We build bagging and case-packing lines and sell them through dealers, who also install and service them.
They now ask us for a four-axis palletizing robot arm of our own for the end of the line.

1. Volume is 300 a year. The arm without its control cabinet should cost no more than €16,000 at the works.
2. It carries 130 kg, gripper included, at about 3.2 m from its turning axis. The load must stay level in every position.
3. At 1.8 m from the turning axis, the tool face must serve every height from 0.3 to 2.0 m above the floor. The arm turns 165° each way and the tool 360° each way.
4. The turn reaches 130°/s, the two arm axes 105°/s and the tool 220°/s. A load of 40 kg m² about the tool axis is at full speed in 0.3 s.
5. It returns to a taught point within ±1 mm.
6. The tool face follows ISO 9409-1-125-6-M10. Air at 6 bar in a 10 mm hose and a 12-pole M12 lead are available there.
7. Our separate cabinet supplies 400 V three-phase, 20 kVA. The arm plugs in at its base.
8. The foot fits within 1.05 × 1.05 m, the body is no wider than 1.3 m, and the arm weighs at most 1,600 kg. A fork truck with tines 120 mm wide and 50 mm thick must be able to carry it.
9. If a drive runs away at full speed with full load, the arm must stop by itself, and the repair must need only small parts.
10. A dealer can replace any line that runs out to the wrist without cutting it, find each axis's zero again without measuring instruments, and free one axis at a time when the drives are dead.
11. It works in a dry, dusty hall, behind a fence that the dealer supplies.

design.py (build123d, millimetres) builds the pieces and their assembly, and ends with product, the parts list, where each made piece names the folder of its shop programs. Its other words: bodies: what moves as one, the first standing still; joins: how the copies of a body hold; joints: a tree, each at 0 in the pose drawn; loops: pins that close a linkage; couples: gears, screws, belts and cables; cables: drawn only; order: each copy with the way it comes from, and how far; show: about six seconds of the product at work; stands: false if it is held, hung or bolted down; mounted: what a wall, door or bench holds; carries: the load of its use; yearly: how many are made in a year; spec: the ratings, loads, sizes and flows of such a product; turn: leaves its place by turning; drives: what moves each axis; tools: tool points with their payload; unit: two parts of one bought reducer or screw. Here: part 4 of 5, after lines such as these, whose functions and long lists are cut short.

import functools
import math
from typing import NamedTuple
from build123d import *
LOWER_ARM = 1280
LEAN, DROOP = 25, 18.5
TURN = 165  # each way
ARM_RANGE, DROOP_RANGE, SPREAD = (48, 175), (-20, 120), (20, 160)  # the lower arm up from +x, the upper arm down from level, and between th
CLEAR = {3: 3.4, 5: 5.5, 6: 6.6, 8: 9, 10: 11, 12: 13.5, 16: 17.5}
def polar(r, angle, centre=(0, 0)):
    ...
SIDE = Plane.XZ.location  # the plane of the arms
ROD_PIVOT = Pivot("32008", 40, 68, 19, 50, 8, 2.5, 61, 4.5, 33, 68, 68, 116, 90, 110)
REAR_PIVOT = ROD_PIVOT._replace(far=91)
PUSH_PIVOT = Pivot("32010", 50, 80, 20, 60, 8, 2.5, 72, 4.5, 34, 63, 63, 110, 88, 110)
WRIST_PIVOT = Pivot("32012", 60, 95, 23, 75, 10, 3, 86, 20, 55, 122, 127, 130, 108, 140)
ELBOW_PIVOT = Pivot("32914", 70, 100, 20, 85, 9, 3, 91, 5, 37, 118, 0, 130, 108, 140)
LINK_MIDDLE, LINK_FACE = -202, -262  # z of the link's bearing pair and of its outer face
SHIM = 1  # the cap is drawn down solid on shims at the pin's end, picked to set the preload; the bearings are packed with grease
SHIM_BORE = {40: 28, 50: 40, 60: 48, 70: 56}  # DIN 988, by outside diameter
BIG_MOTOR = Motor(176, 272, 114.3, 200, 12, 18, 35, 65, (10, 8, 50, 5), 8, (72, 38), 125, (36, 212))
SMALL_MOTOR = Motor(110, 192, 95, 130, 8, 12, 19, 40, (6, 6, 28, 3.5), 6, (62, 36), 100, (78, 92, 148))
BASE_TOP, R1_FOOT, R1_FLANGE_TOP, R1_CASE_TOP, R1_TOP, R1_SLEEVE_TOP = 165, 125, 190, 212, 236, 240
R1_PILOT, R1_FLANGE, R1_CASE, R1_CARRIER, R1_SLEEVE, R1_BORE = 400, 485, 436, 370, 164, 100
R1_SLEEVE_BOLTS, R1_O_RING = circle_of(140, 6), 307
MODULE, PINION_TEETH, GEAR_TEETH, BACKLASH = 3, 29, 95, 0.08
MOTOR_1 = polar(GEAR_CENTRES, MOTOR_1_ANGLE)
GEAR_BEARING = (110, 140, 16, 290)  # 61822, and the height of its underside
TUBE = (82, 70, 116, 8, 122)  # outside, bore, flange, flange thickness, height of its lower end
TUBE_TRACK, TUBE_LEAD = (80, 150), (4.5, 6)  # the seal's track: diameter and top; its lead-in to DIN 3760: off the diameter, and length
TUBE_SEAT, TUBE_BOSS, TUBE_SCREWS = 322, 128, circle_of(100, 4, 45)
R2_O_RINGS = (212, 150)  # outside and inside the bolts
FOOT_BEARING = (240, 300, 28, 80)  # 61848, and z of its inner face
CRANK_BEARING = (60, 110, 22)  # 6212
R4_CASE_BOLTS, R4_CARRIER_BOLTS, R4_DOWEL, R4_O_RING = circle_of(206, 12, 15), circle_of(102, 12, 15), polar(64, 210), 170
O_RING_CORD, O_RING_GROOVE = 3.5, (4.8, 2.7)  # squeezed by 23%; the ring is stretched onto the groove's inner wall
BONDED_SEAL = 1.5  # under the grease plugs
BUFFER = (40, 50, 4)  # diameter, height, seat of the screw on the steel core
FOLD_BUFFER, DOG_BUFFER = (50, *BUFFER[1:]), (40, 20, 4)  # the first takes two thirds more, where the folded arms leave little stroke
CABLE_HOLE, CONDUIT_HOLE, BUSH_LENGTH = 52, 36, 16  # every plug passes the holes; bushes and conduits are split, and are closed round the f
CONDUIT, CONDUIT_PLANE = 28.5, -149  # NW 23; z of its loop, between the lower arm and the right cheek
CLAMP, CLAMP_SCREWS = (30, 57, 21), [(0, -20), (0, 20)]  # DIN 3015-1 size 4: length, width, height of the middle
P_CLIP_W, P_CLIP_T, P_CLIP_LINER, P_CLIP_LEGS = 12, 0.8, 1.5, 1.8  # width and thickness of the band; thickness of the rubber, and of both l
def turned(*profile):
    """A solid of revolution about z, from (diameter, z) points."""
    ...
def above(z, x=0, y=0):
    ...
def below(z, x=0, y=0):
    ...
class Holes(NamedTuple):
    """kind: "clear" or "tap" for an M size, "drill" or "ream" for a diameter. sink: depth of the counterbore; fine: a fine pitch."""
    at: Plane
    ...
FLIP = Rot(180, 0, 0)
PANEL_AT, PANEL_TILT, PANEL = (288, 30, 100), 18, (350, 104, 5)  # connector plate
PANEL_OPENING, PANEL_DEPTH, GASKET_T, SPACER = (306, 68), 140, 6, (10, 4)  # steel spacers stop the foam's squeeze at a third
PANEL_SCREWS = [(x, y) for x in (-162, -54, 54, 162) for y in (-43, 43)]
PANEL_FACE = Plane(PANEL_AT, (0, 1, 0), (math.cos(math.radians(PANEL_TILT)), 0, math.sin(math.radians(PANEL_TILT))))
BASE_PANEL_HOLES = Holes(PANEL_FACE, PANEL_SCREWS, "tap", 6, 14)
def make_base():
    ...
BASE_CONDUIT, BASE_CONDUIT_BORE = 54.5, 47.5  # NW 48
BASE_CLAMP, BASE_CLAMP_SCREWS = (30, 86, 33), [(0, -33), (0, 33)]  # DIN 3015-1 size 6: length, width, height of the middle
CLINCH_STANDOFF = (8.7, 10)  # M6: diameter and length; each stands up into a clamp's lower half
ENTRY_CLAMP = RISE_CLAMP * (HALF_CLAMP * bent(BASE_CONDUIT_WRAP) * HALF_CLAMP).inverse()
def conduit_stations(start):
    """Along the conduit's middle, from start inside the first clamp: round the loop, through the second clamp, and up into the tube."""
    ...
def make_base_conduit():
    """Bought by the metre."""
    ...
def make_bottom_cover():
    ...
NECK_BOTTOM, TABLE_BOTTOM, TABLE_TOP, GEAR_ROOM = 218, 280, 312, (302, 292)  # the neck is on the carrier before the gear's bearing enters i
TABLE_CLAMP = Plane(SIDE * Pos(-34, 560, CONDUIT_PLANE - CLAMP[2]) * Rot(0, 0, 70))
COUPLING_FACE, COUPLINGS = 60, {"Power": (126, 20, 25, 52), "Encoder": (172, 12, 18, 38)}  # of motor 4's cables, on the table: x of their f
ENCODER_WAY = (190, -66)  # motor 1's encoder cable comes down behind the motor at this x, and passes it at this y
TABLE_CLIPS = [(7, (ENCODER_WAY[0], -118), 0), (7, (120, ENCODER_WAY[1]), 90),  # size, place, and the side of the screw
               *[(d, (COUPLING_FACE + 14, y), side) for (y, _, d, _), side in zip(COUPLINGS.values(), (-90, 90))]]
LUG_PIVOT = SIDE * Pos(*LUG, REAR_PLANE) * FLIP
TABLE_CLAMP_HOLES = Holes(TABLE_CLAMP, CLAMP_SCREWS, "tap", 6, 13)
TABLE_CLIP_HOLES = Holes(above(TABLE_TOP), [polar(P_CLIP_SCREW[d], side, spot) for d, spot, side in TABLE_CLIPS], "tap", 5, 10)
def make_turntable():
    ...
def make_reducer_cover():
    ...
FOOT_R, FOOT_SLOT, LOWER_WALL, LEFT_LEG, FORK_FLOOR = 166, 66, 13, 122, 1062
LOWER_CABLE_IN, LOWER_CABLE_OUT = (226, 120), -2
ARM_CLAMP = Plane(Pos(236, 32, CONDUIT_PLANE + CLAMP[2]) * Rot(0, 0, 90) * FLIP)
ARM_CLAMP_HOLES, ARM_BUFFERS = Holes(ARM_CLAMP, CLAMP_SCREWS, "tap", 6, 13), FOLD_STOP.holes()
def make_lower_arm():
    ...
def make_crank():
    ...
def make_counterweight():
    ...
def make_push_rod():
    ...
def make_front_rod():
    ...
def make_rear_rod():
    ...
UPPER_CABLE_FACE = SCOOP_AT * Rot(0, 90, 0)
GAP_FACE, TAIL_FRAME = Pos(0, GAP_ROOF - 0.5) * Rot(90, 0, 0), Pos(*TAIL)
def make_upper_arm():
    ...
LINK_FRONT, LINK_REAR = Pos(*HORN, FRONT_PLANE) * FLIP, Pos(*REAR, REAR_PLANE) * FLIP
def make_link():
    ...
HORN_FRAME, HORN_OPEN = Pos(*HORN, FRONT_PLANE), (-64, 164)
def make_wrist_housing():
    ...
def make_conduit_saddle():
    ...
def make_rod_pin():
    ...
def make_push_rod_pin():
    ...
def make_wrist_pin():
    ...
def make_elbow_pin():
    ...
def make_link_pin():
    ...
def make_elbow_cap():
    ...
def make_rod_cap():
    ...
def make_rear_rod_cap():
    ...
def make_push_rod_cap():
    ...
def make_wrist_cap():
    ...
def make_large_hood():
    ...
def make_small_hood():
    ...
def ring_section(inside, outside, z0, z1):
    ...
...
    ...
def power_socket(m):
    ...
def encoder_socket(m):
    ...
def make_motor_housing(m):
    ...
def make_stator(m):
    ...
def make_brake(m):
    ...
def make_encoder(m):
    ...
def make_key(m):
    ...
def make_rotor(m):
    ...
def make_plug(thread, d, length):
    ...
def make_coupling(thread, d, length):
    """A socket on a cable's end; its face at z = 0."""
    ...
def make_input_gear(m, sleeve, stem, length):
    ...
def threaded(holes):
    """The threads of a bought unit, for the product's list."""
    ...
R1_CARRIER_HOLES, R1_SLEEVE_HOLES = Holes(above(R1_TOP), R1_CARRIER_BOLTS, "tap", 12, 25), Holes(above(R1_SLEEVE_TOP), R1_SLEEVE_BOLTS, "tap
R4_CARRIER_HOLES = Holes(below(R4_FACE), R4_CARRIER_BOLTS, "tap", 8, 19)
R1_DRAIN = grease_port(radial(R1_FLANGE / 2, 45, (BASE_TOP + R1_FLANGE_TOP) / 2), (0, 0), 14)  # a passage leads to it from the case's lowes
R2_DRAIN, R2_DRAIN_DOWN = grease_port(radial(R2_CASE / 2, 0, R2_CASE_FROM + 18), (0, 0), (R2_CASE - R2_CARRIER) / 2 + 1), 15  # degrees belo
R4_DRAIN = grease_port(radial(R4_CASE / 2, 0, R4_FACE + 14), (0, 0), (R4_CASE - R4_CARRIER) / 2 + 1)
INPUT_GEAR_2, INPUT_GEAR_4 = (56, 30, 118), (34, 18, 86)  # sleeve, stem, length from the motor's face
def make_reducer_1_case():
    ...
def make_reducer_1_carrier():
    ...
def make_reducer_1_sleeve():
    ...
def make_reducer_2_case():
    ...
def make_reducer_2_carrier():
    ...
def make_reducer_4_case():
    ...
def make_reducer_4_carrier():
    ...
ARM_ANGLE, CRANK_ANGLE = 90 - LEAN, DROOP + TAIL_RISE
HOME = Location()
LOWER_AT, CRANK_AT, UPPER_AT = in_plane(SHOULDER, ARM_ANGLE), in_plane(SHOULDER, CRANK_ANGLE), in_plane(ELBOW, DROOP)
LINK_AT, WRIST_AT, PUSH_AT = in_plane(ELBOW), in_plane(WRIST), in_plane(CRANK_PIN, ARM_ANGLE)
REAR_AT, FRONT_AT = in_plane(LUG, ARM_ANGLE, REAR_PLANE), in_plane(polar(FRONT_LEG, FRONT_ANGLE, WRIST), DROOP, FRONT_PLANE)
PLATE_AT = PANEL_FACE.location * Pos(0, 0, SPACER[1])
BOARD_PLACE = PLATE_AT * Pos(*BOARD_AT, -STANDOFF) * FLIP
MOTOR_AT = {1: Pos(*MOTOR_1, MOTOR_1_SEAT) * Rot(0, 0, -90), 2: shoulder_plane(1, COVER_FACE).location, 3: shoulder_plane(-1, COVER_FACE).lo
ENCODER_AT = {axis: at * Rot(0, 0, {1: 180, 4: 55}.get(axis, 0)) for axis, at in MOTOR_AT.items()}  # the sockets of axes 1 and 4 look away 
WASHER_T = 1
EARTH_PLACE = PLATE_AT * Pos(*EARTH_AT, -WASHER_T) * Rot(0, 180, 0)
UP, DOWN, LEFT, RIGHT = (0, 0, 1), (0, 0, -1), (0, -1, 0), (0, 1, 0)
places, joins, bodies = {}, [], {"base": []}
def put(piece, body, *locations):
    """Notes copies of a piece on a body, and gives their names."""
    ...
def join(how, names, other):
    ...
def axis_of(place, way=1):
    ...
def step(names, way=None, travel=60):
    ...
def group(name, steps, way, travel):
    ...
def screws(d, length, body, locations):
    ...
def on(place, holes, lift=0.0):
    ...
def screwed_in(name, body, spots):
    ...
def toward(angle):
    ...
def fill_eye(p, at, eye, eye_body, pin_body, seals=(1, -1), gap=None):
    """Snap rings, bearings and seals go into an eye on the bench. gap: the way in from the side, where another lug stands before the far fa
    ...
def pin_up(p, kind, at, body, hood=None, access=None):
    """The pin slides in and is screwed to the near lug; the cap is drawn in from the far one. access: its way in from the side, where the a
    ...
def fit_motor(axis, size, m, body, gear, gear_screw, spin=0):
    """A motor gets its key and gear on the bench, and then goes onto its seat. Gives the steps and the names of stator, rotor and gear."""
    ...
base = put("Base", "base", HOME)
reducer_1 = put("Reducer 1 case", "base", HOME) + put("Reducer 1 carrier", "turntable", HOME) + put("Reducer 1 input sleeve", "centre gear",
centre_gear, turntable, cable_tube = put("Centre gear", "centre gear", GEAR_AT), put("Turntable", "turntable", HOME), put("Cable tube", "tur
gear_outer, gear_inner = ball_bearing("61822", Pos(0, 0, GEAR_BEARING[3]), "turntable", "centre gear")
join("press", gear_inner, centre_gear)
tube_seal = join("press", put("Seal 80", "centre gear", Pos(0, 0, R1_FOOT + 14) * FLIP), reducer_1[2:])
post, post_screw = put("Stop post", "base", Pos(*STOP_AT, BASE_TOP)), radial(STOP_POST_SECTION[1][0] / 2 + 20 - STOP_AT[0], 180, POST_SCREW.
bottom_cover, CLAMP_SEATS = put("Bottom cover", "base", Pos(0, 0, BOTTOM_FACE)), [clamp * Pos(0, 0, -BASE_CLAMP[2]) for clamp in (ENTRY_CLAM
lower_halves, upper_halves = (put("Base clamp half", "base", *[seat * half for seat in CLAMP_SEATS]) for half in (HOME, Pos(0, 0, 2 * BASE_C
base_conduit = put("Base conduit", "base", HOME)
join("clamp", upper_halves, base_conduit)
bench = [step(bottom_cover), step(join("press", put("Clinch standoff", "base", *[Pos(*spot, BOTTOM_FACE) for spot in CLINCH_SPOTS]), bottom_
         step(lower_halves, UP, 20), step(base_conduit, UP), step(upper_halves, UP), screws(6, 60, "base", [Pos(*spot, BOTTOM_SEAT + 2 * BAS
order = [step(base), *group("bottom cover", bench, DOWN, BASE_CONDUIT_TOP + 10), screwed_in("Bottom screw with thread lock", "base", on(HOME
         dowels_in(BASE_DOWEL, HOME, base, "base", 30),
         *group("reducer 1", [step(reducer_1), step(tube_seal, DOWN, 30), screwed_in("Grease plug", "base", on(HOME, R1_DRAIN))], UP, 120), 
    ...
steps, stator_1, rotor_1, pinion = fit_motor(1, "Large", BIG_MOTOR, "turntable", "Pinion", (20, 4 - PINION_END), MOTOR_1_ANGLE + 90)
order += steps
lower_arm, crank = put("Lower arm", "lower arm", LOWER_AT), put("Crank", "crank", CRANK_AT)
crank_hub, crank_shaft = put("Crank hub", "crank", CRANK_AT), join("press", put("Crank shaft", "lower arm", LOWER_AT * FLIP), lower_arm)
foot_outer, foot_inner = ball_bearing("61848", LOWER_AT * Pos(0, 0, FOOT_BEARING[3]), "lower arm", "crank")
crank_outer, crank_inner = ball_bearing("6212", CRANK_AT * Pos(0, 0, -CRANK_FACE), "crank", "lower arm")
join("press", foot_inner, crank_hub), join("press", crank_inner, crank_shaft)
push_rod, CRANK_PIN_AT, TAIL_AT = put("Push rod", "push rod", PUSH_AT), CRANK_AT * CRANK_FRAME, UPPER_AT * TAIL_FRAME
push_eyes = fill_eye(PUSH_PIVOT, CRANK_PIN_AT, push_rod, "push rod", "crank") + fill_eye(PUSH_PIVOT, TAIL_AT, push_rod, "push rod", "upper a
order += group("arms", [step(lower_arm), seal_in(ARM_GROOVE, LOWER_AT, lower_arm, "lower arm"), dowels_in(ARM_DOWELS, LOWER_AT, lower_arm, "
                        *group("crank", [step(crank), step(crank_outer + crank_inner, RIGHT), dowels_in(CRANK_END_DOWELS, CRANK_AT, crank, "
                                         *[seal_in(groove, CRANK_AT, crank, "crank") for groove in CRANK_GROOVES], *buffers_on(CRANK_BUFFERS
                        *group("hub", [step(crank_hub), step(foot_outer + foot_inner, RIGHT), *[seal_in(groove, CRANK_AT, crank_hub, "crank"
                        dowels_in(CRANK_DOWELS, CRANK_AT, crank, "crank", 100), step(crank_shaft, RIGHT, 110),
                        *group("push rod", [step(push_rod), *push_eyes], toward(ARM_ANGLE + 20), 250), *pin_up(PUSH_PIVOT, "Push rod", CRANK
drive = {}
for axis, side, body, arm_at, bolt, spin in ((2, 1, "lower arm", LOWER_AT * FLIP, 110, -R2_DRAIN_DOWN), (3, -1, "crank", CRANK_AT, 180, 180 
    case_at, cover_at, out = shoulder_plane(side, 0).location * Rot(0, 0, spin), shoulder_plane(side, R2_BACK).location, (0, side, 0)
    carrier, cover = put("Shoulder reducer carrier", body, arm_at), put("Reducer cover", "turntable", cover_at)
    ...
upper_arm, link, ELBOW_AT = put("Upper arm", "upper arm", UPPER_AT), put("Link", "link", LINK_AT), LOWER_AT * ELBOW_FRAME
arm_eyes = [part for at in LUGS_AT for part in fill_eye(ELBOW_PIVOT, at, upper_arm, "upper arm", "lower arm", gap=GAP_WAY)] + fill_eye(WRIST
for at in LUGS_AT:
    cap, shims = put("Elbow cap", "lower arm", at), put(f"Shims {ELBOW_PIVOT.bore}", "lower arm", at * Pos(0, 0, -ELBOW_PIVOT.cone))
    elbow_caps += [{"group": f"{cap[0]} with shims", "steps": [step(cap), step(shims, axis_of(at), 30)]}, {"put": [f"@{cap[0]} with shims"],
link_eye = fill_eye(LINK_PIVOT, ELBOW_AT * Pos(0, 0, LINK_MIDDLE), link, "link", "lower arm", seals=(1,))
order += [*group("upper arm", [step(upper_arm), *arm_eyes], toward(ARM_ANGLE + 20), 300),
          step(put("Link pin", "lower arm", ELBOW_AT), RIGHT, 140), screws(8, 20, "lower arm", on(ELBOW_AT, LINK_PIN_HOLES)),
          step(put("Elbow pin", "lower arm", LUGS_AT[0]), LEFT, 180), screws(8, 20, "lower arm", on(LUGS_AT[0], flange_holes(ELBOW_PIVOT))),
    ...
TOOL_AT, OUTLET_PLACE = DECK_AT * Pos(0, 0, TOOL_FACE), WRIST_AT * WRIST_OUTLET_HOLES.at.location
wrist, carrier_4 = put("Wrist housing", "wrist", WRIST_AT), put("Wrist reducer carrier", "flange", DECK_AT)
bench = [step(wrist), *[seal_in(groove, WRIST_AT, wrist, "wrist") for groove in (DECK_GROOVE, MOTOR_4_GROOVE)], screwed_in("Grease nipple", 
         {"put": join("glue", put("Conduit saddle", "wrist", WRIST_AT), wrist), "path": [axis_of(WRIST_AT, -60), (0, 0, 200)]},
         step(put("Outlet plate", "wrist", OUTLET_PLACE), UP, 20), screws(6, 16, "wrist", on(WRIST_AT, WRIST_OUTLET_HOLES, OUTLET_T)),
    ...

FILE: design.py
steps, *drive[4] = fit_motor(4, "Small", SMALL_MOTOR, "wrist", "Wrist input gear", (60, INPUT_GEAR_4[2]))
drive[4] += carrier_4
order += [*group("wrist", bench + steps, toward(180 + DROOP), 250), *pin_up(WRIST_PIVOT, "Wrist", WRIST_AT, "wrist", "Large hood")]

# Levelling rods
for name, pivot, at, way, ends, hood in (("Rear rod", REAR_PIVOT, REAR_AT, toward(-15), ((LUG_PIVOT, "turntable"), (LINK_AT * LINK_REAR, "link")), "Small hood"),
                                         ("Front rod", ROD_PIVOT, FRONT_AT, toward(60), ((WRIST_AT * HORN_FRAME, "wrist"), (LINK_AT * LINK_FRONT, "link")), None)):
    rod = put(name, name.lower(), at)
    order += group(name.lower(), [step(rod), *[part for place, body in ends for part in fill_eye(pivot, place, rod, name.lower(), body)]], way, 250)
    for place, body in ends:
        order += pin_up(pivot, "Rod", place, body, hood, (600, 0, 750) if name == "Rear rod" else None)


# Bushes and clamps, closed round the cables
class Lead(NamedTuple):
    """One of the four lines to the wrist: its corner of the bundle, in the plane of the arms and across it, and its corner in the ring of the outlet plate."""
    d: float
    corner: tuple
    ring: tuple


POWER_D, SIGNAL_D, IN_BUSH, IN_CONDUIT = 13, 7, 10, 4.4  # the lines lie this far from the bundle's two middle planes
AIR, ENCODER_4, POWER_4, TOOL_LEAD = Lead(10, (1, 1), (1, 1)), Lead(SIGNAL_D, (-1, 1), (1, -1)), Lead(9, (1, -1), (-1, 1)), Lead(SIGNAL_D, (-1, -1), (-1, -1))
BUNDLE = {True: [*[polar(22, angle) for angle in (-67, 158, -157, 23)], (-5, 0)], False: [*[polar(22, angle) for angle in (-22, 113, -112, 68)], (7, 0)]}  # in the tube: power and air, signals
PACKED = {True: [*[polar(17, angle) for angle in (-112, 108, 163, -22)], (-3, 3)], False: [*[polar(17, angle) for angle in (-67, 68, -157, 23)], (4.5, -4.5)]}  # the same in the base's conduit, to the left and upward
TUBE_BUSH, BASE_BUSH = ([(*spot, d) for power, sizes in ((True, [POWER_D] * 3 + [POWER_4.d, AIR.d]), (False, [SIGNAL_D] * 5)) for spot, d in zip(lines[power], sizes)] for lines in (BUNDLE, PACKED))
GRIP_BUSH = [(IN_BUSH * lead.corner[0], IN_BUSH * lead.corner[1], lead.d) for lead in (AIR, ENCODER_4, POWER_4, TOOL_LEAD)]
GRIPS = [LOWER_AT * Plane((*LOWER_CABLE_IN, -117.5), (-1, 0, 0), (0, 0, -1)).location, LOWER_AT * Plane((FORK_FLOOR, LOWER_CABLE_OUT, 0), (0, 1, 0), (1, 0, 0)).location,
         UPPER_AT * GAP_FACE]
SCOOP_BUSH, RING_BUSH = UPPER_AT * UPPER_CABLE_FACE, OUTLET_PLACE * OUTLET_RING.location
for name, host, body, at in (("Tube bush", cable_tube, "turntable", Pos(0, 0, TUBE_SEAT + TUBE[3])),
                             *[("Grip bush", lower_arm, "lower arm", at) for at in GRIPS[:2]], ("Grip bush", upper_arm, "upper arm", GRIPS[2]),
                             ("Conduit bush", upper_arm, "upper arm", SCOOP_BUSH), ("Conduit bush", ["Outlet plate-1"], "wrist", RING_BUSH)):
    order.append(step(join("press", put(name, body, at), host), axis_of(at), 20))
# The base's bush goes in by hand through the connector plate's opening. Its flange looks against the conduit's way, so its holes are mirrored.
BASE_BUSH_AT, OPENING_BACK = ENTRY_CLAMP * Plane((-BASE_CLAMP[0] / 2, 0, 0), (0, -1, 0), (-1, 0, 0)).location, PANEL_FACE.offset(-PANEL_DEPTH)
order.append({"put": join("clamp", put("Base bush", "base", BASE_BUSH_AT), upper_halves),
              "path": [axis_of(BASE_BUSH_AT, 20), tuple(OPENING_BACK.origin - (BASE_BUSH_AT * Pos(0, 0, 20)).position), axis_of(OPENING_BACK.location, 2 * PANEL_DEPTH)]})
for body, place, holes in (("turntable", HOME, TABLE_CLAMP_HOLES), ("lower arm", LOWER_AT, ARM_CLAMP_HOLES)):
    seat = place * holes.at.location
    order += [*[step(put("Clamp half", body, half), axis_of(seat), 8) for half in (seat, seat * Pos(0, 0, 2 * CLAMP[2]) * FLIP)], screws(6, 45, body, on(place, holes, 2 * CLAMP[2] - CLAMP_SINK))]
COUPLING_AT = {kind: Pos(COUPLING_FACE, y, TABLE_TOP + clip_height(d)) * Rot(0, -90, 0) for kind, (y, _, d, _) in COUPLINGS.items()}
FROM_BEHIND = [(0, 0, 70), (800, 0, 0)]
for d, spot, side in TABLE_CLIPS:
    order.append({"put": [name for part in ("band", "liner") for name in put(f"Clip {d} {part}", "turntable", Pos(*spot, TABLE_TOP) * Rot(0, 0, side))], "path": FROM_BEHIND})
for kind, at in COUPLING_AT.items():
    coupling = join("clamp", put(f"{kind} coupling", "turntable", at), [f"Clip {COUPLINGS[kind][2]} liner-1"])
    order += [{"put": names, "path": [axis_of(at, travel), *FROM_BEHIND]} for names, travel in ((coupling, 60), (put(f"{kind} plug", "turntable", at), 15))]
order.append(screws(5, 10, "turntable", on(HOME, TABLE_CLIP_HOLES, P_CLIP_LEGS)))

# Connector plate
OUT, IN, PLATE_FACE = axis_of(PLATE_AT), axis_of(PLATE_AT, -1), PLATE_AT * Pos(0, 0, PANEL[2])
INLET_BACKS, OUTLET_BACKS = ({name: face * Pos(*spot, -FITTINGS[name].back) * FLIP for name, spot in fittings}
                             for face, fittings in ((PLATE_FACE, PANEL_FITTINGS), (OUTLET_PLACE * OUTLET_FACE.location, OUTLET_FITTINGS)))
order.append(screwed_in("Tool plug", "wrist", [OUTLET_BACKS["Tool socket"]]))

bench = [step(put("Connector plate", "base", PLATE_AT)), step(put("Power socket", "base", PLATE_FACE * Pos(*POWER_SOCKET)) + put("Signal socket", "base", PLATE_FACE * Pos(*SIGNAL_SOCKET)), OUT, 30),
         screws(5, 10, "base", [PLATE_FACE * Pos(*spot, SOCKET_FLANGE) for spot in SOCKET_SCREWS]), *[screwed_in(name, "base", [PLATE_FACE * Pos(*spot)]) for name, spot in PANEL_FITTINGS],
         screwed_in("Tool plug", "base", [INLET_BACKS["Tool socket"]]),
         step(put("Washer", "base", EARTH_PLACE * Pos(0, 0, -WASHER_T)), IN, 20), step(put("Earth terminal", "base", EARTH_PLACE) + put("Earth terminal sleeve", "base", EARTH_PLACE), IN, 20),
         step(put("Washer", "base", EARTH_PLACE * Pos(0, 0, RING_TERMINAL_T)), IN, 20), screws(5, 8, "base", [EARTH_PLACE * Pos(0, 0, RING_TERMINAL_T + WASHER_T)]),
         step(put("Standoff", "base", *[PLATE_AT * Pos(*spot, -STANDOFF) for spot in STANDOFF_SPOTS]), IN, 20), screws(3, 10, "base", [PLATE_FACE * Pos(*spot) for spot in STANDOFF_SPOTS]),
         step(put("Brake and battery board", "base", BOARD_PLACE), IN, 20), screws(3, 6, "base", [BOARD_PLACE * Pos(*spot, BOARD[2]) for spot in BOARD_HOLES])]
order += [step(put("Gasket", "base", PANEL_FACE.location), OUT, 20), step(put("Spacer", "base", *on(HOME, BASE_PANEL_HOLES)), OUT, 20),
          *group("connector plate", bench, OUT, 80), screws(6, 20, "base", [PLATE_FACE * Pos(*spot) for spot in PANEL_SCREWS])]


def copies(piece, shape):
    return [place * shape for place in places[piece]]


def screw_copies(d, length):
    return copies(f"Screw M{d}x{length}", make_screw(d, length))


if __name__ == "__main__":
    assembly = Compound(children=[
        *copies("Base", make_base()),  # Base
        *copies("Turntable", make_turntable()),  # Turntable
        *copies("Reducer cover", make_reducer_cover()),  # Reducer cover
        *copies("Lower arm", make_lower_arm()),  # Lower arm
        *copies("Crank", make_crank()),  # Crank
        *copies("Counterweight", make_counterweight()),  # Counterweight
        *copies("Push rod", make_push_rod()),  # Push rod
        *copies("Upper arm", make_upper_arm()),  # Upper arm
        *copies("Link", make_link()),  # Link
        *copies("Front rod", make_front_rod()),  # Front rod
        *copies("Rear rod", make_rear_rod()),  # Rear rod
        *copies("Wrist housing", make_wrist_housing()),  # Wrist housing
        *copies("Rod pin", make_rod_pin()),  # Rod pin
        *copies("Push rod pin", make_push_rod_pin()),  # Push rod pin
        *copies("Wrist pin", make_wrist_pin()),  # Wrist pin
        *copies("Elbow pin", make_elbow_pin()),  # Elbow pin
        *copies("Link pin", make_link_pin()),  # Link pin
        *copies("Elbow cap", make_elbow_cap()),  # Elbow cap
        *copies("Rod cap", make_rod_cap()),  # Rod cap
        *copies("Rear rod cap", make_rear_rod_cap()),  # Rear rod cap
        *copies("Push rod cap", make_push_rod_cap()),  # Push rod cap
        *copies("Wrist cap", make_wrist_cap()),  # Wrist cap
        *copies("Large hood", make_large_hood()),  # Large hood
        *copies("Small hood", make_small_hood()),  # Small hood
        *copies("End plate", make_end_plate()),  # End plate
        *copies("Link cover", make_link_cover()),  # Link cover
        *copies("Crank hub", make_crank_hub()),  # Crank hub
        *copies("Crank shaft", make_crank_shaft()),  # Crank shaft
        *copies("Stop post", make_stop_post()),  # Stop post
        *copies("Cable tube", make_cable_tube()),  # Cable tube
        *copies("Tool flange", make_tool_flange()),  # Tool flange
        *copies("Pinion", make_pinion()),  # Pinion
        *copies("Centre gear", make_centre_gear()),  # Centre gear
        *copies("Connector plate", make_connector_plate()),  # Connector plate
        *copies("Bottom cover", make_bottom_cover()),  # Bottom cover
        *copies("Gasket", make_gasket()),  # Gasket
        *copies("Outlet plate", make_outlet_plate()),  # Outlet plate
        *copies("Conduit saddle", make_conduit_saddle()),  # Conduit saddle
        *copies("Brake and battery board", make_brake_and_battery_board()),  # Brake and battery board
        *copies("Large motor housing", make_motor_housing(BIG_MOTOR)),  # Large motor housing
        *copies("Large motor stator", make_stator(BIG_MOTOR)),  # Large motor stator
        *copies("Large motor brake", make_brake(BIG_MOTOR)),  # Large motor brake
        *copies("Large motor encoder", make_encoder(BIG_MOTOR)),  # Large motor encoder
        *copies("Large motor rotor", make_rotor(BIG_MOTOR)),  # Large motor rotor
        *copies("Large key", make_key(BIG_MOTOR)),  # Large key
        *copies("Small motor housing", make_motor_housing(SMALL_MOTOR)),  # Small motor housing
        *copies("Small motor stator", make_stator(SMALL_MOTOR)),  # Small motor stator
        *copies("Small motor brake", make_brake(SMALL_MOTOR)),  # Small motor brake
        *copies("Small motor encoder", make_encoder(SMALL_MOTOR)),  # Small motor encoder
        *copies("Small motor rotor", make_rotor(SMALL_MOTOR)),  # Small motor rotor
        *copies("Small key", make_key(SMALL_MOTOR)),  # Small key
        *copies("Reducer 1 case", make_reducer_1_case()),  # Reducer 1 case
        *copies("Reducer 1 carrier", make_reducer_1_carrier()),  # Reducer 1 carrier
        *copies("Reducer 1 input sleeve", make_reducer_1_sleeve()),  # Reducer 1 input sleeve
        *copies("Shoulder reducer case", make_reducer_2_case()),  # Shoulder reducer case
        *copies("Shoulder reducer carrier", make_reducer_2_carrier()),  # Shoulder reducer carrier
        *copies("Shoulder input gear", make_input_gear(BIG_MOTOR, *INPUT_GEAR_2)),  # Shoulder input gear
        *copies("Wrist reducer case", make_reducer_4_case()),  # Wrist reducer case
        *copies("Wrist reducer carrier", make_reducer_4_carrier()),  # Wrist reducer carrier
        *copies("Wrist input gear", make_input_gear(SMALL_MOTOR, *INPUT_GEAR_4)),  # Wrist input gear
        *copies("Cup 32008", make_bearing_cup(ROD_PIVOT)),  # Cup 32008
        *copies("Cone 32008", make_bearing_cone(ROD_PIVOT)),  # Cone 32008
        *copies("Seal 50", make_seal(ROD_PIVOT.land, ROD_PIVOT.od, ROD_PIVOT.seal)),  # Seal 50
        *copies("Snap ring 68", make_snap_ring(ROD_PIVOT)),  # Snap ring 68
        *copies("Cup 32010", make_bearing_cup(PUSH_PIVOT)),  # Cup 32010
        *copies("Cone 32010", make_bearing_cone(PUSH_PIVOT)),  # Cone 32010
        *copies("Seal 60", make_seal(PUSH_PIVOT.land, PUSH_PIVOT.od, PUSH_PIVOT.seal)),  # Seal 60
        *copies("Snap ring 80", make_snap_ring(PUSH_PIVOT)),  # Snap ring 80
        *copies("Cup 32012", make_bearing_cup(WRIST_PIVOT)),  # Cup 32012
        *copies("Cone 32012", make_bearing_cone(WRIST_PIVOT)),  # Cone 32012
        *copies("Seal 75", make_seal(WRIST_PIVOT.land, WRIST_PIVOT.od, WRIST_PIVOT.seal)),  # Seal 75
        *copies("Snap ring 95", make_snap_ring(WRIST_PIVOT)),  # Snap ring 95
        *copies("Cup 32914", make_bearing_cup(ELBOW_PIVOT)),  # Cup 32914
        *copies("Cone 32914", make_bearing_cone(ELBOW_PIVOT)),  # Cone 32914
        *copies("Seal 85", make_seal(ELBOW_PIVOT.land, ELBOW_PIVOT.od, ELBOW_PIVOT.seal)),  # Seal 85
        *copies("Snap ring 100", make_snap_ring(ELBOW_PIVOT)),  # Snap ring 100
        *copies("Outer ring 61822", make_ball_ring(*GEAR_BEARING[:3], True)),  # Outer ring 61822
        *copies("Inner ring 61822", make_ball_ring(*GEAR_BEARING[:3], False)),  # Inner ring 61822
        *copies("Outer ring 61848", make_ball_ring(*FOOT_BEARING[:3], True)),  # Outer ring 61848
        *copies("Inner ring 61848", make_ball_ring(*FOOT_BEARING[:3], False)),  # Inner ring 61848
        *copies("Outer ring 6212", make_ball_ring(*CRANK_BEARING, True)),  # Outer ring 6212
        *copies("Inner ring 6212", make_ball_ring(*CRANK_BEARING, False)),  # Inner ring 6212
        *copies("Seal 80", make_seal(TUBE_TRACK[0], R1_BORE, 10)),  # Seal 80
        *copies("O-ring 307", make_o_ring(R1_O_RING)),  # O-ring 307
        *copies("O-ring 212", make_o_ring(R2_O_RINGS[0])),  # O-ring 212
        *copies("O-ring 150", make_o_ring(R2_O_RINGS[1])),  # O-ring 150
        *copies("O-ring 170", make_o_ring(R4_O_RING)),  # O-ring 170
        *copies("O-ring 125", make_o_ring(BIG_MOTOR.o_ring)),  # O-ring 125
        *copies("O-ring 100", make_o_ring(SMALL_MOTOR.o_ring)),  # O-ring 100
        *copies("Shims 40", make_shim(ROD_PIVOT.bore)),  # Shims 40
        *copies("Shims 50", make_shim(PUSH_PIVOT.bore)),  # Shims 50
        *copies("Shims 60", make_shim(WRIST_PIVOT.bore)),  # Shims 60
        *copies("Shims 70", make_shim(ELBOW_PIVOT.bore)),  # Shims 70
        *copies("Tube bush", make_cable_bush(TUBE[1], TUBE_BUSH)),  # Tube bush
        *copies("Base bush", make_cable_bush(BASE_CONDUIT, [(-a, b, d) for a, b, d in BASE_BUSH])),  # Base bush
        *copies("Grip bush", make_cable_bush(CABLE_HOLE, GRIP_BUSH)),  # Grip bush
        *copies("Conduit bush", make_cable_bush(CONDUIT_HOLE, [(0, 0, CONDUIT)])),  # Conduit bush
        *copies("Clip 7 band", make_p_clip_band(7)),  # Clip 7 band
        *copies("Clip 7 liner", make_p_clip_liner(7)),  # Clip 7 liner
        *copies("Clip 18 band", make_p_clip_band(18)),  # Clip 18 band
        *copies("Clip 18 liner", make_p_clip_liner(18)),  # Clip 18 liner
        *copies("Clip 25 band", make_p_clip_band(25)),  # Clip 25 band
        *copies("Clip 25 liner", make_p_clip_liner(25)),  # Clip 25 liner
        *copies("Clamp half", make_clamp_half(CLAMP, CLAMP_SCREWS, CONDUIT)),  # Clamp half
        *copies("Base clamp half", make_clamp_half(BASE_CLAMP, BASE_CLAMP_SCREWS, BASE_CONDUIT)),  # Base clamp half
        *copies("Base conduit", make_base_conduit()),  # Base conduit
        *copies("Clinch standoff", turned(*ring_section(6, CLINCH_STANDOFF[0], 0, CLINCH_STANDOFF[1]))),  # Clinch standoff
        *copies("Bottom screw with thread lock", make_screw(5, 12)),  # Bottom screw with thread lock
        *copies("Release socket", make_fitting("Release socket")),  # Release socket
        *copies("Air union", make_fitting("Air union")),  # Air union
        *copies("Tool socket", make_fitting("Tool socket")),  # Tool socket
        *copies("Spacer", turned(*ring_section(6.4, SPACER[0], 0, SPACER[1]))),  # Spacer
        *copies("Earth terminal", make_ring_terminal_terminal()),  # Earth terminal
        *copies("Earth terminal sleeve", make_ring_terminal_sleeve()),  # Earth terminal sleeve
        *copies("Washer", turned(*ring_section(5.3, 10, 0, WASHER_T))),  # Washer
        *copies("Set screw", make_set_screw(6, 8)),  # Set screw
        *copies("Post screw", make_set_screw(8, 20)),  # Post screw
        *copies("Dowel", make_dowel(12, 30)),  # Dowel
        *copies("Dowel 8x20", make_dowel(8, 20)),  # Dowel 8x20
        *copies("Dowel 16x40", make_dowel(16, 40)),  # Dowel 16x40
        *copies("Dowel 16x100", make_dowel(16, 100)),  # Dowel 16x100
        *copies("Shaft end washer", turned(*ring_section(CLEAR[8], 44, 0, 4))),  # Shaft end washer
        *copies("Buffer", make_buffer(*BUFFER)),  # Buffer
        *copies("Fold buffer", make_buffer(*FOLD_BUFFER)),  # Fold buffer
        *copies("Dog buffer", make_buffer(*DOG_BUFFER)),  # Dog buffer
        *copies("Grease nipple", make_grease_nipple_nipple()),  # Grease nipple
        *copies("Grease plug", make_screw_plug()),  # Grease plug
        *copies("Power plug", make_plug(*PLUGS["Power"])),  # Power plug
        *copies("Encoder plug", make_plug(*PLUGS["Encoder"])),  # Encoder plug
        *copies("Tool plug", make_plug(*PLUGS["Tool"])),  # Tool plug
        *copies("Power coupling", make_coupling(*COUPLINGS["Power"][1:])),  # Power coupling
        *copies("Encoder coupling", make_coupling(*COUPLINGS["Encoder"][1:])),  # Encoder coupling
        *copies("Power socket", make_base_socket(True)),  # Power socket
        *copies("Signal socket", make_base_socket(False)),  # Signal socket
        *copies("Standoff", make_standoff()),  # Standoff
        *screw_copies(3, 6),  # Screw M3x6
        *screw_copies(3, 10),  # Screw M3x10
        *screw_copies(5, 8),  # Screw M5x8
        *screw_copies(5, 10),  # Screw M5x10
        *screw_copies(6, 16),  # Screw M6x16
        *screw_copies(6, 20),  # Screw M6x20
        *screw_copies(6, 45),  # Screw M6x45
        *screw_copies(6, 60),  # Screw M6x60
        *screw_copies(8, 16),  # Screw M8x16
        *screw_copies(8, 20),  # Screw M8x20
        *screw_copies(8, 25),  # Screw M8x25
        *screw_copies(8, 30),  # Screw M8x30
        *screw_copies(8, 50),  # Screw M8x50
        *screw_copies(8, 70),  # Screw M8x70
        *screw_copies(12, 35),  # Screw M12x35
        *screw_copies(12, 45),  # Screw M12x45
        *screw_copies(12, 70),  # Screw M12x70
        *screw_copies(12, 80),  # Screw M12x80
        *screw_copies(12, 110),  # Screw M12x110
        *screw_copies(12, 140),  # Screw M12x140
        *screw_copies(12, 220),  # Screw M12x220
        *screw_copies(16, 65),  # Screw M16x65
        *screw_copies(16, 110),  # Screw M16x110
        *screw_copies(16, 180),  # Screw M16x180
    ])

# ---------------------------------------------------------------- the product
RED = "#d8261c paint"
MOTORS = {"Large": "AC servo motor 180 frame, 400 V 7.5 kW 48 Nm 1500 rpm, 119 Nm and 3000 rpm at most, oil seal, PTC thermal protector, 24 V spring brake 72 Nm, 17-bit multi-turn encoder",
          "Small": "AC servo motor 110 frame, 400 V 1.8 kW 6 Nm 3000 rpm, oil seal, PTC thermal protector, 24 V spring brake 10 Nm, 17-bit multi-turn encoder"}
REDUCER_1 = "hollow cycloidal reducer, size 400C, ratio 35.6, 3920 Nm, with main bearings, seals and drain port"
REDUCER_2 = "cycloidal reducer, size 550, ratio 163.5, 5390 Nm, with main bearings, seals, drain port and input gear"
REDUCER_4 = "cycloidal reducer, size 80E, ratio 81, 784 Nm, with main bearings, seals, drain port and input gear"
RING_TERMINAL = "crimp ring terminal M5, yellow, 4-6 mm2"
RATIO_1, RATIO_2, RATIO_4 = 35.6, 163.5, 81
HIDDEN_SCREWS = ("M3x6", "M5x8", "M6x45", "M6x60", "M8x16", "M8x50", "M8x70", "M12x140", "M12x220", "M16x110", "M16x180")  # left black


def made(name, material, finish=RED):
    return {name: {"folder": name.lower().replace(" ", "_"), "material": material, "finish": finish}}


def bought(name, what, material, finish, grams=None, **more):
    return {name: {"bought": what, "material": material, "finish": finish, **({"grams": grams} if grams else {}), **more}}


def male(d, pitch, length):
    return [{"male": True, "d": d, "pitch": pitch, "from": [0, 0, 0], "to": [0, 0, -length]}]


def socket_thread(place, d, depth):
    return {"threads": [{"male": False, "d": d, "pitch": 1, "from": tuple(place.position), "to": tuple((place * Pos(0, 0, -depth)).position)}]}


pieces = {}

for entry in (
    *[made(name, "cast iron") for name in ("Reducer cover", "Counterweight")],
    *[made(name, "ductile iron") for name in ("Base", "Turntable", "Lower arm", "Crank", "Link", "Push rod", "Front rod", "Rear rod")],
    *[made(name, "aluminium A356") for name in ("Upper arm", "Wrist housing")],  # in temper T6
    *[made(f"{kind} pin", "alloy steel 42CrMo4") for kind in ("Rod", "Push rod", "Wrist", "Elbow", "Link")],
    *[made(name, "steel C45") for name in ("Rod cap", "Rear rod cap", "Push rod cap", "Elbow cap", "Wrist cap", "Link cover", "Tool flange")], made("Stop post", "structural steel S355"),
    *[made(name, "steel C45", "blackened steel") for name in ("End plate", "Crank hub", "Crank shaft", "Cable tube")],
    *[made(name, "aluminium 6061-T6") for name in ("Large hood", "Small hood")],
    *[made(name, "alloy steel 42CrMo4", "ground steel") for name in ("Pinion", "Centre gear")],
    made("Conduit saddle", "PA12", "#d8261c plastic"), *[made(name, "mild steel S235") for name in ("Connector plate", "Outlet plate", "Bottom cover")], made("Gasket", "foam", "black rubber"), made("Brake and battery board", "FR4", "green plastic"),
    *[bought(f"{size} motor {part}", MOTORS[size], material, finish, grams[size == "Small"], **more(m)) for size, m in (("Large", BIG_MOTOR), ("Small", SMALL_MOTOR)) for part, material, finish, grams, more in (
        ("housing", "aluminium", RED, (7500, 1900), lambda m: socket_thread(power_socket(m), 20, 14)), ("stator", "electrical steel and copper", "copper", (11000, 2800), lambda m: {}), ("brake", "steel", "blackened steel", (4000, 1000), lambda m: {}),
        ("encoder", "aluminium", RED, (400, 300), lambda m: socket_thread(encoder_socket(m), 12, 10)), ("rotor", "steel and magnets", "ground steel", (7500, 1700), lambda m: {"threads": threaded(Holes(below(-m.reach), [(0, 0)], "tap", m.end_screw, 22))}))],
    bought("Reducer 1 case", REDUCER_1, "steel", RED, 38000, threads=threaded(R1_DRAIN)), bought("Reducer 1 carrier", REDUCER_1, "steel", "ground steel", 62000, threads=threaded(R1_CARRIER_HOLES)),
    bought("Reducer 1 input sleeve", REDUCER_1, "steel", "ground steel", 5000, threads=threaded(R1_SLEEVE_HOLES)),
    bought("Shoulder reducer case", REDUCER_2, "steel", RED, 27000, threads=threaded(R2_DRAIN)), bought("Shoulder reducer carrier", REDUCER_2, "steel", "ground steel", 42000), bought("Shoulder input gear", REDUCER_2, "steel", "ground steel", 1000),
    bought("Wrist reducer case", REDUCER_4, "steel", RED, 5600, threads=threaded(R4_DRAIN)), bought("Wrist reducer carrier", REDUCER_4, "steel", "ground steel", 7200, threads=threaded(R4_CARRIER_HOLES)), bought("Wrist input gear", REDUCER_4, "steel", "ground steel", 250),
    *[entry for p in (ROD_PIVOT, PUSH_PIVOT, WRIST_PIVOT, ELBOW_PIVOT) for entry in (
        *[bought(f"{ring} {p.bearing}", f"taper roller bearing {p.bearing}, {p.bore} x {p.od} x {p.width}", "bearing steel 100Cr6", "ground steel") for ring in ("Cup", "Cone")],
        bought(f"Seal {p.land}", f"rotary shaft seal {p.land} x {p.od} x {p.seal}, type A, nbr", "rubber", "black rubber"),
        bought(f"Snap ring {p.od}", f"spiral retaining ring for a {p.od} mm bore, {p.ring} thick, {p.shoulder} inside", "spring steel", "blackened spring steel"),
        bought(f"Shims {p.bore}", f"DIN 988 shims {SHIM_BORE[p.bore]} x {p.bore}, a set picked to about {SHIM} mm", "spring steel", "ground steel"))],
    *[bought(f"{ring} ring {name}", f"ball bearing {name}-2RS, {size[0]} x {size[1]} x {size[2]}", "bearing steel 100Cr6", "ground steel")
      for name, size in (("61822", GEAR_BEARING), ("61848", FOOT_BEARING), ("6212", CRANK_BEARING)) for ring in ("Outer", "Inner")],
    bought("Seal 80", "rotary shaft seal 80 x 100 x 10, type A, nbr", "rubber", "black rubber"),
    {"Dowel": {"bought": "ISO2338 12x30"}, "Set screw": {"bought": "ISO4026 M6x8", "finish": RED}, "Post screw": {"bought": "ISO4026 M8x20", "finish": RED}},
    {name: {"bought": "ISO2338 " + name.split()[1]} for name in places if name.startswith("Dowel ")},
    {name: {"bought": f"ORING {name.split()[1]}x{O_RING_CORD}"} for name in places if name.startswith("O-ring")},
    bought("Spacer", "steel spacer sleeve 6.4 x 10 x 4", "mild steel S235", "zinc steel"),
    bought("Tube bush", "split strain-relief grommet for a 70 mm hole, 10 cables", "rubber", "black rubber"), bought("Grip bush", "split strain-relief grommet for a 52 mm hole, 4 cables", "rubber", "black rubber"),
    bought("Clamp half", "half of a pipe clamp, light series, size 4, for 28.5 mm", "PP", "black plastic", 14), {"Washer": {"bought": "ISO7089 M5"}},
    bought("Base clamp half", "half of a pipe clamp, light series, size 6, ribbed for corrugated conduit NW 48", "PP", "black plastic", 36),
    bought("Base conduit", "corrugated conduit NW 48, 570 long, for fixed bends of 70 mm", "PA6", "black plastic", 130), bought("Base bush", "split strain-relief grommet for a 54.5 mm clamp, 10 cables", "rubber", "black rubber"),
    {"Clinch standoff": {"bought": f"STANDOFF M6x{CLINCH_STANDOFF[1]}"}, "Bottom screw with thread lock": {"bought": "ISO4762 M5x12", "finish": "blackened steel"}},
    bought("Earth terminal", RING_TERMINAL, "copper, tinned", "tin", 1.41), bought("Earth terminal sleeve", RING_TERMINAL, "pvc", "yellow plastic", 0.19),
    *[bought(f"{size} key", "parallel key DIN6885 A {} x {} x {}".format(*m.key), "steel C45", "ground steel") for size, m in (("Large", BIG_MOTOR), ("Small", SMALL_MOTOR))],
    bought("Shaft end washer", "shaft end washer 9 x 44 x 4", "steel C45", "blackened steel"),
    *[bought(name, f"polyurethane buffer {d} x {high}, 70 Shore D, steel core", "polyurethane", "white plastic", grams)
      for name, (d, high, _), grams in (("Buffer", BUFFER, 90), ("Fold buffer", FOLD_BUFFER, 150), ("Dog buffer", DOG_BUFFER, 35))],
    bought("Air union", "push-in bulkhead union M20 x 1, 10 mm tube, 10 bar", "brass", "chrome", 55, threads=male(*FITTINGS["Air union"][:3])),
    *[bought("Tool socket", "bulkhead feed-through M12, 12 poles, keyed, 30 V 1.5 A, plugged from both sides", "brass", "chrome", 30,
             threads=male(*f[:3]) + [thread for end in (above(f.high), below(-f.back)) for thread in socket_thread(end.location, f.bore, f.deep)["threads"]]) for f in [FITTINGS["Tool socket"]]],
    bought("Tool plug", "keyed plug M12, 12 poles, 30 V 1.5 A, moulded on its lead", "zinc", "black plastic", 20, threads=male(12, 1, 9)),
    bought("Power coupling", "keyed motor cable coupling with cable gland, 6 poles, 630 V 36 A", "zinc", "nickel", 110, **socket_thread(HOME, 20, 10)),
    bought("Encoder coupling", "keyed encoder cable coupling M12 with cable gland, 8 poles", "zinc", "nickel", 30, **socket_thread(HOME, 12, 10)),
    bought("Conduit bush", "split grommet for a 36 mm hole, ribbed for corrugated conduit NW 23", "rubber", "black rubber"),
    *[entry for d, band, liner in ((7, 4.7, 0.8), (18, 7.6, 1.9), (25, 9.5, 2.5)) for what in [f"P-clip {d} mm{' with long legs' * (d > 7)}, band 12 wide, rubber-lined steel, M5"]
      for entry in (bought(f"Clip {d} band", what, "zinc steel", "zinc steel", band), bought(f"Clip {d} liner", what, "rubber", "black rubber", liner, flexible=True))],
    *[bought("Release socket", "panel socket M12, 8 poles, keyed, 30 V 2 A, with leads", "brass", "chrome", 30,
             threads=male(*f[:3]) + socket_thread(above(f.high).location, f.bore, f.deep)["threads"]) for f in [FITTINGS["Release socket"]]],
    bought("Grease nipple", "grease nipple M10x1, DIN 71412 A, straight", "zinc steel", "brass", 6.1, threads=male(10, 1, GREASE_NIPPLE_DEEP)),
    bought("Grease plug", "screw plug DIN908 M10x1, steel, hexagon socket 5, with bonded seal", "mild steel S235", "zinc steel", 8, threads=male(10, 1, 8 - BONDED_SEAL)),
    bought("Power plug", "keyed motor plug with cable gland, 6 poles, 630 V 36 A", "zinc", RED, 110, threads=male(20, 1, 9)), bought("Encoder plug", "keyed encoder plug M12 with cable gland, 8 poles", "zinc", RED, 30, threads=male(12, 1, 9)),
    bought("Power socket", "heavy-duty panel socket with flange seal and cable clamp, 18 poles and earth, 500 V 40 A", "aluminium", "grey paint", 320), bought("Signal socket", "round panel socket with flange seal and cable clamp, 26 poles, keyed, 60 V 5 A", "aluminium", "grey paint", 90),
    bought("Standoff", f"hexagon standoff M3 x {STANDOFF}, female-female", "brass", "brass", 7, threads=threaded(Holes(above(STANDOFF), [(0, 0)], "tap", 3, STANDOFF))),
    {name: {"bought": "ISO4762 " + name.split()[1], "finish": "blackened steel" if name.split()[1] in HIDDEN_SCREWS else RED} for name in places if name.startswith("Screw M")},
):
    pieces.update(entry)


def hinge(name, parent, child, place, way=1, **more):
    return {"name": name, "type": "hinge", "on": parent, "moves": child, "at": tuple(place.position), "axis": axis_of(place, way), **more}


def loop(first, second, place):
    return {"between": [first, second], "at": tuple(place.position), "axis": LEFT}


# ---------------------------------------------------------------- cables
# The cabinet (3 x 400 V, 20 kVA) holds the four drivers and the two-channel stop circuit, which cuts the drives and drops the brakes.
# Motor rails: 400 V from drivers 1 to 3, 26 A rated and 50 A for a second each, and from driver 4, 4 A and 12 A; power socket -> power cables
#   (4 x 4 mm2, axis 4: 4 x 1 mm2, each with a pair for the brake) -> the motors' power plugs. The cabinet fuses them.
# Earth: the power socket's earth pin -> the fourth core to each motor's frame, and a lead to the plate's earth screw; the foot has a screw of its own.
# Brake rails: 24 V 1 A (axis 4: 0.5 A) from each driver's own brake output; power socket -> board J1 -> a diode -> J2 to J5 -> back to the socket's hood,
#   where the pairs join the power cables. A 33 V suppressor across each coil lets its current die at once, so a brake closes in about 0.05 s.
# Release rail: 24 V 4 A from the cabinet's key switch, or a rescue battery; J1 -> fuse -> J7 to J10 -> release socket
#   -> four buttons in a box outside the fence, on a 10 m lead (8 x 0.5 mm2). Each frees one axis while it is held.
# Gripper: air at 6 bar by a 10 mm hose, and 24 V 1.5 A and ten signals by the tool cable, from the connector plate to the outlet plate on the wrist.
# Encoder rail: 5 V 0.6 A from the drivers; signal socket -> encoder cables (data, supply, backup and thermistor pairs) -> encoder plugs.
# Backup rail: 3.6 V 0.1 mA from the board's lithium cell, through its fuse and diode; J6 -> signal socket -> the same cables.
# The four lines that flex are changed one by one, uncut: motor 4's two cables have a plug at the motor and at their couplings on the table,
#   the tool lead has one at each feed-through, and the hose is pushed into its unions.
def cable(d, finish, *corners, bend=5):
    """Straight runs through (body, point) corners, with round bends between them; bend: their radius in diameters. It passes right through a (body, point, direction)."""
    points, through = [Vector(corner[1]) for corner in corners], []
    ways = [(b - a).normalized() for a, b in zip(points, points[1:])]
    note = lambda k, p, way: through.append([corners[k][0], [round(v, 1) for v in p], [round(v, 3) for v in way]])
    turns = [0, *[math.tan(math.radians(a.get_angle(b)) / 2) * (len(corner) == 2) for a, b, corner in zip(ways, ways[1:], corners[1:])], 0]
    note(0, points[0], ways[0])
    for k in range(1, len(points) - 1):
        cut = turns[k] * min(bend * d, *[0.94 * (points[j] - points[k]).length / (turns[j] + turns[k] + 0.001) for j in (k - 1, k + 1)])
        if cut > 4:
            note(k, points[k] - ways[k - 1] * cut, ways[k - 1])
            note(k, points[k] + ways[k] * cut, ways[k])
        else:
            note(k, points[k], corners[k][2] if len(corners[k]) > 2 else (ways[k - 1] + ways[k]).normalized())
    note(len(points) - 1, points[-1], ways[-1])
    return {"d": d, "finish": finish, "through": through}


def along(body, place, *points):
    return [(body, (place * Pos(*p)).position) for p in points]


# Axis 1 twists its ten lines only between the base's bush and the tube's. They are torsion cables and hose for 360 degrees a metre each way, and lie greased in conduit and tube.
# Between plate and bush they stand still, each in a bow that lets the plate be drawn out: the depth of its first corner behind the plate, and x, y and z of its second.
BOWS = {True: [(90, 180, -90, 30), (90, 165, -70, 95), (95, 170, -85, 45), (90, 170, -70, 60), (115, 145, -15, 70)],
        False: [(90, 135, -35, 60), (100, 155, -20, 100), (120, 170, -20, 35), (100, 150, -30, 75), (90, 150, -25, 65)]}
BUSH_LEAD = 50  # from the lines' last corner to the middle of the first clamp


def rising(power, k, top):
    """From a socket's back, round its bow, through the base's bush and conduit, and up the tube of axis 1 to the height top."""
    (x, y), (a, b), (deep, bow_x, *bow) = BUNDLE[power][k], PACKED[power][k], BOWS[power][k]
    before_bush = (ENTRY_CLAMP * Pos(-BUSH_LEAD, a, b)).position
    if k < 4:
        u, v, back = (POWER_SOCKET[0] + (-24, 24, -8, 8)[k], 0, 12) if power else (SIGNAL_SOCKET[0] + (-5, 5, 5, -5)[k], (-5, 5, -5, 5)[k], 12)
    else:
        u, v, back = (*AIR_INLET, FITTINGS["Air union"].back) if power else (*TOOL_INLET, FITTINGS["Tool socket"].back + PLUGS["Tool"][2])
    return [*along("base", PLATE_FACE, (u, v, -back), (u, v, -deep)), *along("base", HOME, (bow_x, *bow), (before_bush.X, *bow), before_bush),
            *[("base", (at * Pos(0, a, b)).position, Plane(at).x_dir) for at in conduit_stations(-3)], ("turntable", Vector(x, y, 290), Vector(UP)), *along("turntable", HOME, (x, y, top))]


def to_plug(power, axis, m, body, lead):
    socket, (*_, length) = (MOTOR_AT[axis] * power_socket(m), PLUGS["Power"]) if power else (ENCODER_AT[axis] * encoder_socket(m), PLUGS["Encoder"])
    return along(body, socket, (0, 0, length + lead), (0, 0, length))


def to_encoder_1():
    """Down onto the table, through two clips round the motor, and up its back."""
    (x, y), lying = ENCODER_WAY, TABLE_TOP + clip_height(SIGNAL_D)
    plug = to_plug(False, 1, BIG_MOTOR, "turntable", 0)[1]
    return [*rising(False, 0, 364), *along("turntable", HOME, (48, -46, 364), (78, y, lying), (x, y, lying), (x, MOTOR_1[1], lying), (x, MOTOR_1[1], plug[1].Z)), plug]


def to_coupling(kind, top, lead):
    behind, end = along("turntable", COUPLING_AT[kind], (0, 0, -COUPLINGS[kind][3] - lead), (0, 0, -COUPLINGS[kind][3]))
    return [*rising(kind == "Power", 3, top), ("turntable", (behind[1].X, behind[1].Y, top)), behind, end]


def to_shoulder(power, axis, side):
    x, z = (-88, 402) if power else (-72, 420)
    outside = [(x, side * 300, z), (-300, side * 345, 578)] if power else [(x, side * 290, z), (-250, side * 420, 560), (-300, side * 559, 556)]
    return along("turntable", HOME, (x, side * 120, z), *outside) + (to_plug(power, axis, BIG_MOTOR, "turntable", 60)[1:])


# The conduit is about 820 long between its clamps. It stands in a free loop behind the shoulder, bent to no less than 90 mm and 30 mm or more off the reducer.
LOOP = [(-10, 628), (76, 690), (178, 776), (150, 920), (20, 946), (-130, 861)]


def shoulder_loop(a=0.0, b=0.0):
    """The conduit's way; a and b: a line's place in it."""
    ways = [(Vector(*after) - Vector(*before)).normalized() for before, after in zip(LOOP[:1] + LOOP, LOOP[1:] + LOOP[-1:])]
    return [*along("turntable", TABLE_CLAMP.location, (-CLAMP[0], -a, CLAMP[2] - b)), *along("turntable", SIDE, *[(x + a * way.Y, z - a * way.X, CONDUIT_PLANE - b) for (x, z), way in zip(LOOP, ways)][:3]),
            *along("lower arm", SIDE, *[(x + a * way.Y, z - a * way.X, CONDUIT_PLANE - b) for (x, z), way in zip(LOOP, ways)][3:]), *along("lower arm", LOWER_AT * ARM_CLAMP.location, (CLAMP[0] / 2 + 2, a, CLAMP[2] + b))]


# The wrist's conduit is 595 long between its bushes. It arches over the saddle and hangs in a loop across the fork, which rises and falls with the pivot.
# Over the whole range it is bent to no less than 68 mm and stays above the tool face. Hose and power cable lie on the outside of the loop:
# the cable keeps 8 diameters and the two signal leads 9; the hose is of polyurethane, for bends of 40 mm.
WRIST_LOOP = [(47, 100, 15), (-18, 91, 41), (-82, 34, 68), (-100, -12, 81), (-101, -68, 74), (-88, -107, 38), (-73, -111, -11), (-73, -72, -61)]


def wrist_loop(a=0.0, b=0.0):
    """The conduit's way; a and b: a line's place in it at the outlet plate."""
    ring, scoop = Plane(RING_BUSH), Plane(SCOOP_BUSH)
    points = [scoop.origin, *[p for _, p in along("wrist", WRIST_AT, *WRIST_LOOP)], ring.origin - ring.z_dir * BUSH_LENGTH]
    ways = [scoop.z_dir, *[((q - p) / (q - p).length ** 2 + (r - q) / (r - q).length ** 2).normalized() for p, q, r in zip(points, points[1:], points[2:])], ring.z_dir]
    shift, last, through = ring.x_dir * a + ring.y_dir * b, ring.z_dir, []
    for k, (point, way) in reversed([*enumerate(zip([scoop.origin - scoop.z_dir * BUSH_LENGTH, *points, ring.origin], [ways[0], *ways, ways[-1]]))]):
        shift, last = shift - (last + way) * (shift.dot(way) / (1 + last.dot(way))), way
        through.insert(0, ("upper arm" if k < 3 else "wrist", point + shift, way))
    return through


def below_clamp(lead, drop):
    return along("turntable", TABLE_CLAMP.location, (-drop, IN_CONDUIT * lead.corner[0], CLAMP[2] - IN_CONDUIT * lead.corner[1]))


def to_wrist(lead, rise):
    """Through the shoulder's conduit into the lower arm, across the elbow's axis, where the way keeps its length, through the upper arm and the wrist's conduit,
    and on by rise. It is held on each side of every joint."""
    (a, b), ring = lead.corner, [IN_CONDUIT * v for v in lead.ring]
    grip = lambda k, body, *heights: along(body, GRIPS[k], *[(IN_BUSH * a, IN_BUSH * b, z) for z in sorted({*heights, 3, -BUSH_LENGTH}, reverse=heights[0] > 0)])
    (_, mouth, way), *_ = conduit = wrist_loop(*ring)
    return [*shoulder_loop(-IN_CONDUIT * a, IN_CONDUIT * b),
            *grip(0, "lower arm", 44 + IN_CONDUIT * b, -117 - IN_BUSH * b), *along("lower arm", LOWER_AT, (340, LOWER_CABLE_IN[1] + IN_BUSH * a, IN_BUSH * b), (500, IN_BUSH * a, IN_BUSH * b)),
            *grip(1, "lower arm", -80, 70), *along("lower arm", LOWER_AT, (LOWER_ARM, IN_BUSH * a - 30, IN_BUSH * b)), *grip(2, "upper arm", 36, -85 - IN_BUSH * a),
            *along("upper arm", UPPER_AT, (-250, 180 + IN_BUSH * a, IN_BUSH * b)), ("upper arm", mouth - way * 52), *conduit, *along("wrist", RING_BUSH, (*ring, rise))]


def to_outlet(lead, name, plug=0):
    back = OUTLET_BACKS[name]
    rise = (back.position - wrist_loop(*[IN_CONDUIT * v for v in lead.ring])[-1][1]).Z / Plane(RING_BUSH).z_dir.Z
    return [*below_clamp(lead, 115), *to_wrist(lead, rise), *along("wrist", back, (0, 0, plug))]


def to_motor_4(kind, lead, drop, rise, *corners):
    """From its coupling on the table; corners: its way on the wrist."""
    return [*along("turntable", COUPLING_AT[kind], (0, 0, PLUGS[kind][2]), (0, 0, 120)), *below_clamp(lead, drop), *to_wrist(lead, rise),
            *along("wrist", WRIST_AT, *corners), *to_plug(kind == "Power", 4, SMALL_MOTOR, "wrist", 4.8 * lead.d)]


def from_board(d, plug, deep, *corners):
    """A lead from a plug on the board to corners behind the plate."""
    return cable(d, POWER, *along("base", BOARD_PLACE, (*plug, BOARD[2]), (*plug, deep)), *along("base", PLATE_FACE, (*corners[0][:2], -deep - STANDOFF - PANEL[2]), *corners), bend=3.5)


POWER, SIGNAL = "black rubber", "green plastic"
BOARD_EDGE, LEADS_AT = BOARD_AT[0] - BOARD[0] / 2 - 6, -31  # the release socket's leads pass between plate and board at this height
cables = [
    cable(POWER_D, POWER, *rising(True, 0, 392), *along("turntable", HOME, *[(MOTOR_1[0] - 102, y, 392) for y in (-96, MOTOR_1[1])]), *to_plug(True, 1, BIG_MOTOR, "turntable", 0)[1:]),
    cable(POWER_D, POWER, *rising(True, 1, 402), *to_shoulder(True, 2, 1)),
    cable(POWER_D, POWER, *rising(True, 2, 402), *to_shoulder(True, 3, -1)),
    cable(POWER_4.d, POWER, *to_coupling("Power", 420, 50)), cable(POWER_4.d, POWER, *to_motor_4("Power", POWER_4, 90, 40), bend=10),
    cable(AIR.d, "blue plastic", *rising(True, 4, 430), *to_outlet(AIR, "Air union"), bend=10),
    cable(SIGNAL_D, SIGNAL, *to_encoder_1(), bend=4.5),
    cable(SIGNAL_D, SIGNAL, *rising(False, 1, 420), *to_shoulder(False, 2, 1)),
    cable(SIGNAL_D, SIGNAL, *rising(False, 2, 420), *to_shoulder(False, 3, -1)),
    cable(SIGNAL_D, SIGNAL, *to_coupling("Encoder", 400, 40)), cable(SIGNAL_D, SIGNAL, *to_motor_4("Encoder", ENCODER_4, 56, 60, (-218, 96, -86)), bend=10),
    cable(SIGNAL_D, POWER, *rising(False, 4, 450), *to_outlet(TOOL_LEAD, "Tool socket", PLUGS["Tool"][2]), bend=14),
    cable(CONDUIT, "black plastic", *shoulder_loop()), cable(CONDUIT, "black plastic", *wrist_loop()),
    cable(4, "yellow plastic", *along("base", EARTH_PLACE, (14, 0, 2.8), (56, 0, 2.8)), *along("base", PLATE_FACE, (BOARD_EDGE - 4, 26, -52), (POWER_SOCKET[0] + 35, 22, -52), (POWER_SOCKET[0] + 35, 0, -12)), bend=3.5),
    from_board(6, BRAKE_INLET, 28, (POWER_SOCKET[0] + 35, -9, -12)), from_board(3, BACKUP_PLUG, 20, (SIGNAL_SOCKET[0] + 12, 0, -12)),
    *[from_board(3, plug, 34 + 4 * k, (POWER_SOCKET[0] + 16 - 16 * k, 10, -12)) for k, plug in enumerate(BRAKE_PLUGS)],
    *[from_board(3, plug, 18 + 4 * k, (BOARD_EDGE - 8, -4 * k, LEADS_AT), (RELEASE_INLET[0], -4 * k, LEADS_AT), (RELEASE_INLET[0], -4 * k, -FITTINGS["Release socket"].back)) for k, plug in enumerate(BUTTON_PLUGS)]]


FORWARD = {"shoulder": 50 + LEAN}  # only here do crank and elbow both have their whole range

product = {
    "name": "Four-axis palletizing robot",
    "yearly": 300,
    "pieces": pieces,
    "bodies": bodies,
    "joins": joins,
    "joints": [
        hinge("turn", "base", "turntable", HOME, range=[-TURN, TURN]),
        hinge("shoulder", "turntable", "lower arm", LOWER_AT, range=[angle - ARM_ANGLE for angle in ARM_RANGE]),
        hinge("crank", "turntable", "crank", CRANK_AT, range=[angle - DROOP for angle in DROOP_RANGE], after=FORWARD),
        # The elbow has no drive: its range is the controller's limit on shoulder and crank together, and its stops are between crank and lower arm
        hinge("elbow", "lower arm", "upper arm", ELBOW_AT, range=[ARM_ANGLE - DROOP - angle for angle in SPREAD[::-1]], after=FORWARD),
        hinge("push rod", "crank", "push rod", CRANK_PIN_AT),
        hinge("link", "lower arm", "link", ELBOW_AT * Pos(0, 0, LINK_MIDDLE)),
        hinge("rear rod", "turntable", "rear rod", REAR_AT),
        hinge("wrist", "upper arm", "wrist", WRIST_AT),
        hinge("front rod", "link", "front rod", LINK_AT * LINK_FRONT, -1),
        hinge("flange", "wrist", "flange", TOOL_AT, range=[-360, 360]),
        hinge("centre gear", "turntable", "centre gear", Pos(0, 0, R1_SLEEVE_TOP)),
        *[hinge(f"rotor {axis}", "wrist" if axis == 4 else "turntable", f"rotor {axis}", at) for axis, at in MOTOR_AT.items()]],
    "loops": [loop("push rod", "upper arm", TAIL_AT), loop("rear rod", "link", LINK_AT * LINK_REAR), loop("front rod", "wrist", FRONT_AT)],
    "couples": [  # motor 1 rides on the turntable, so its reducer gives one turn less than its ratio
        {"follows": "centre gear", "drive": "turn", "ratio": RATIO_1 - 1, "between": [reducer_1[2], reducer_1[1]], "unit": True},
        {"follows": "rotor 1", "drive": "centre gear", "ratio": -GEAR_TEETH / PINION_TEETH, "between": [pinion, centre_gear[0]]},
        *[{"follows": f"rotor {axis}", "drive": joint, "ratio": ratio, "between": drive[axis][2:], "unit": True} for axis, joint, ratio in ((2, "shoulder", -RATIO_2), (3, "crank", RATIO_2), (4, "flange", RATIO_4))]],
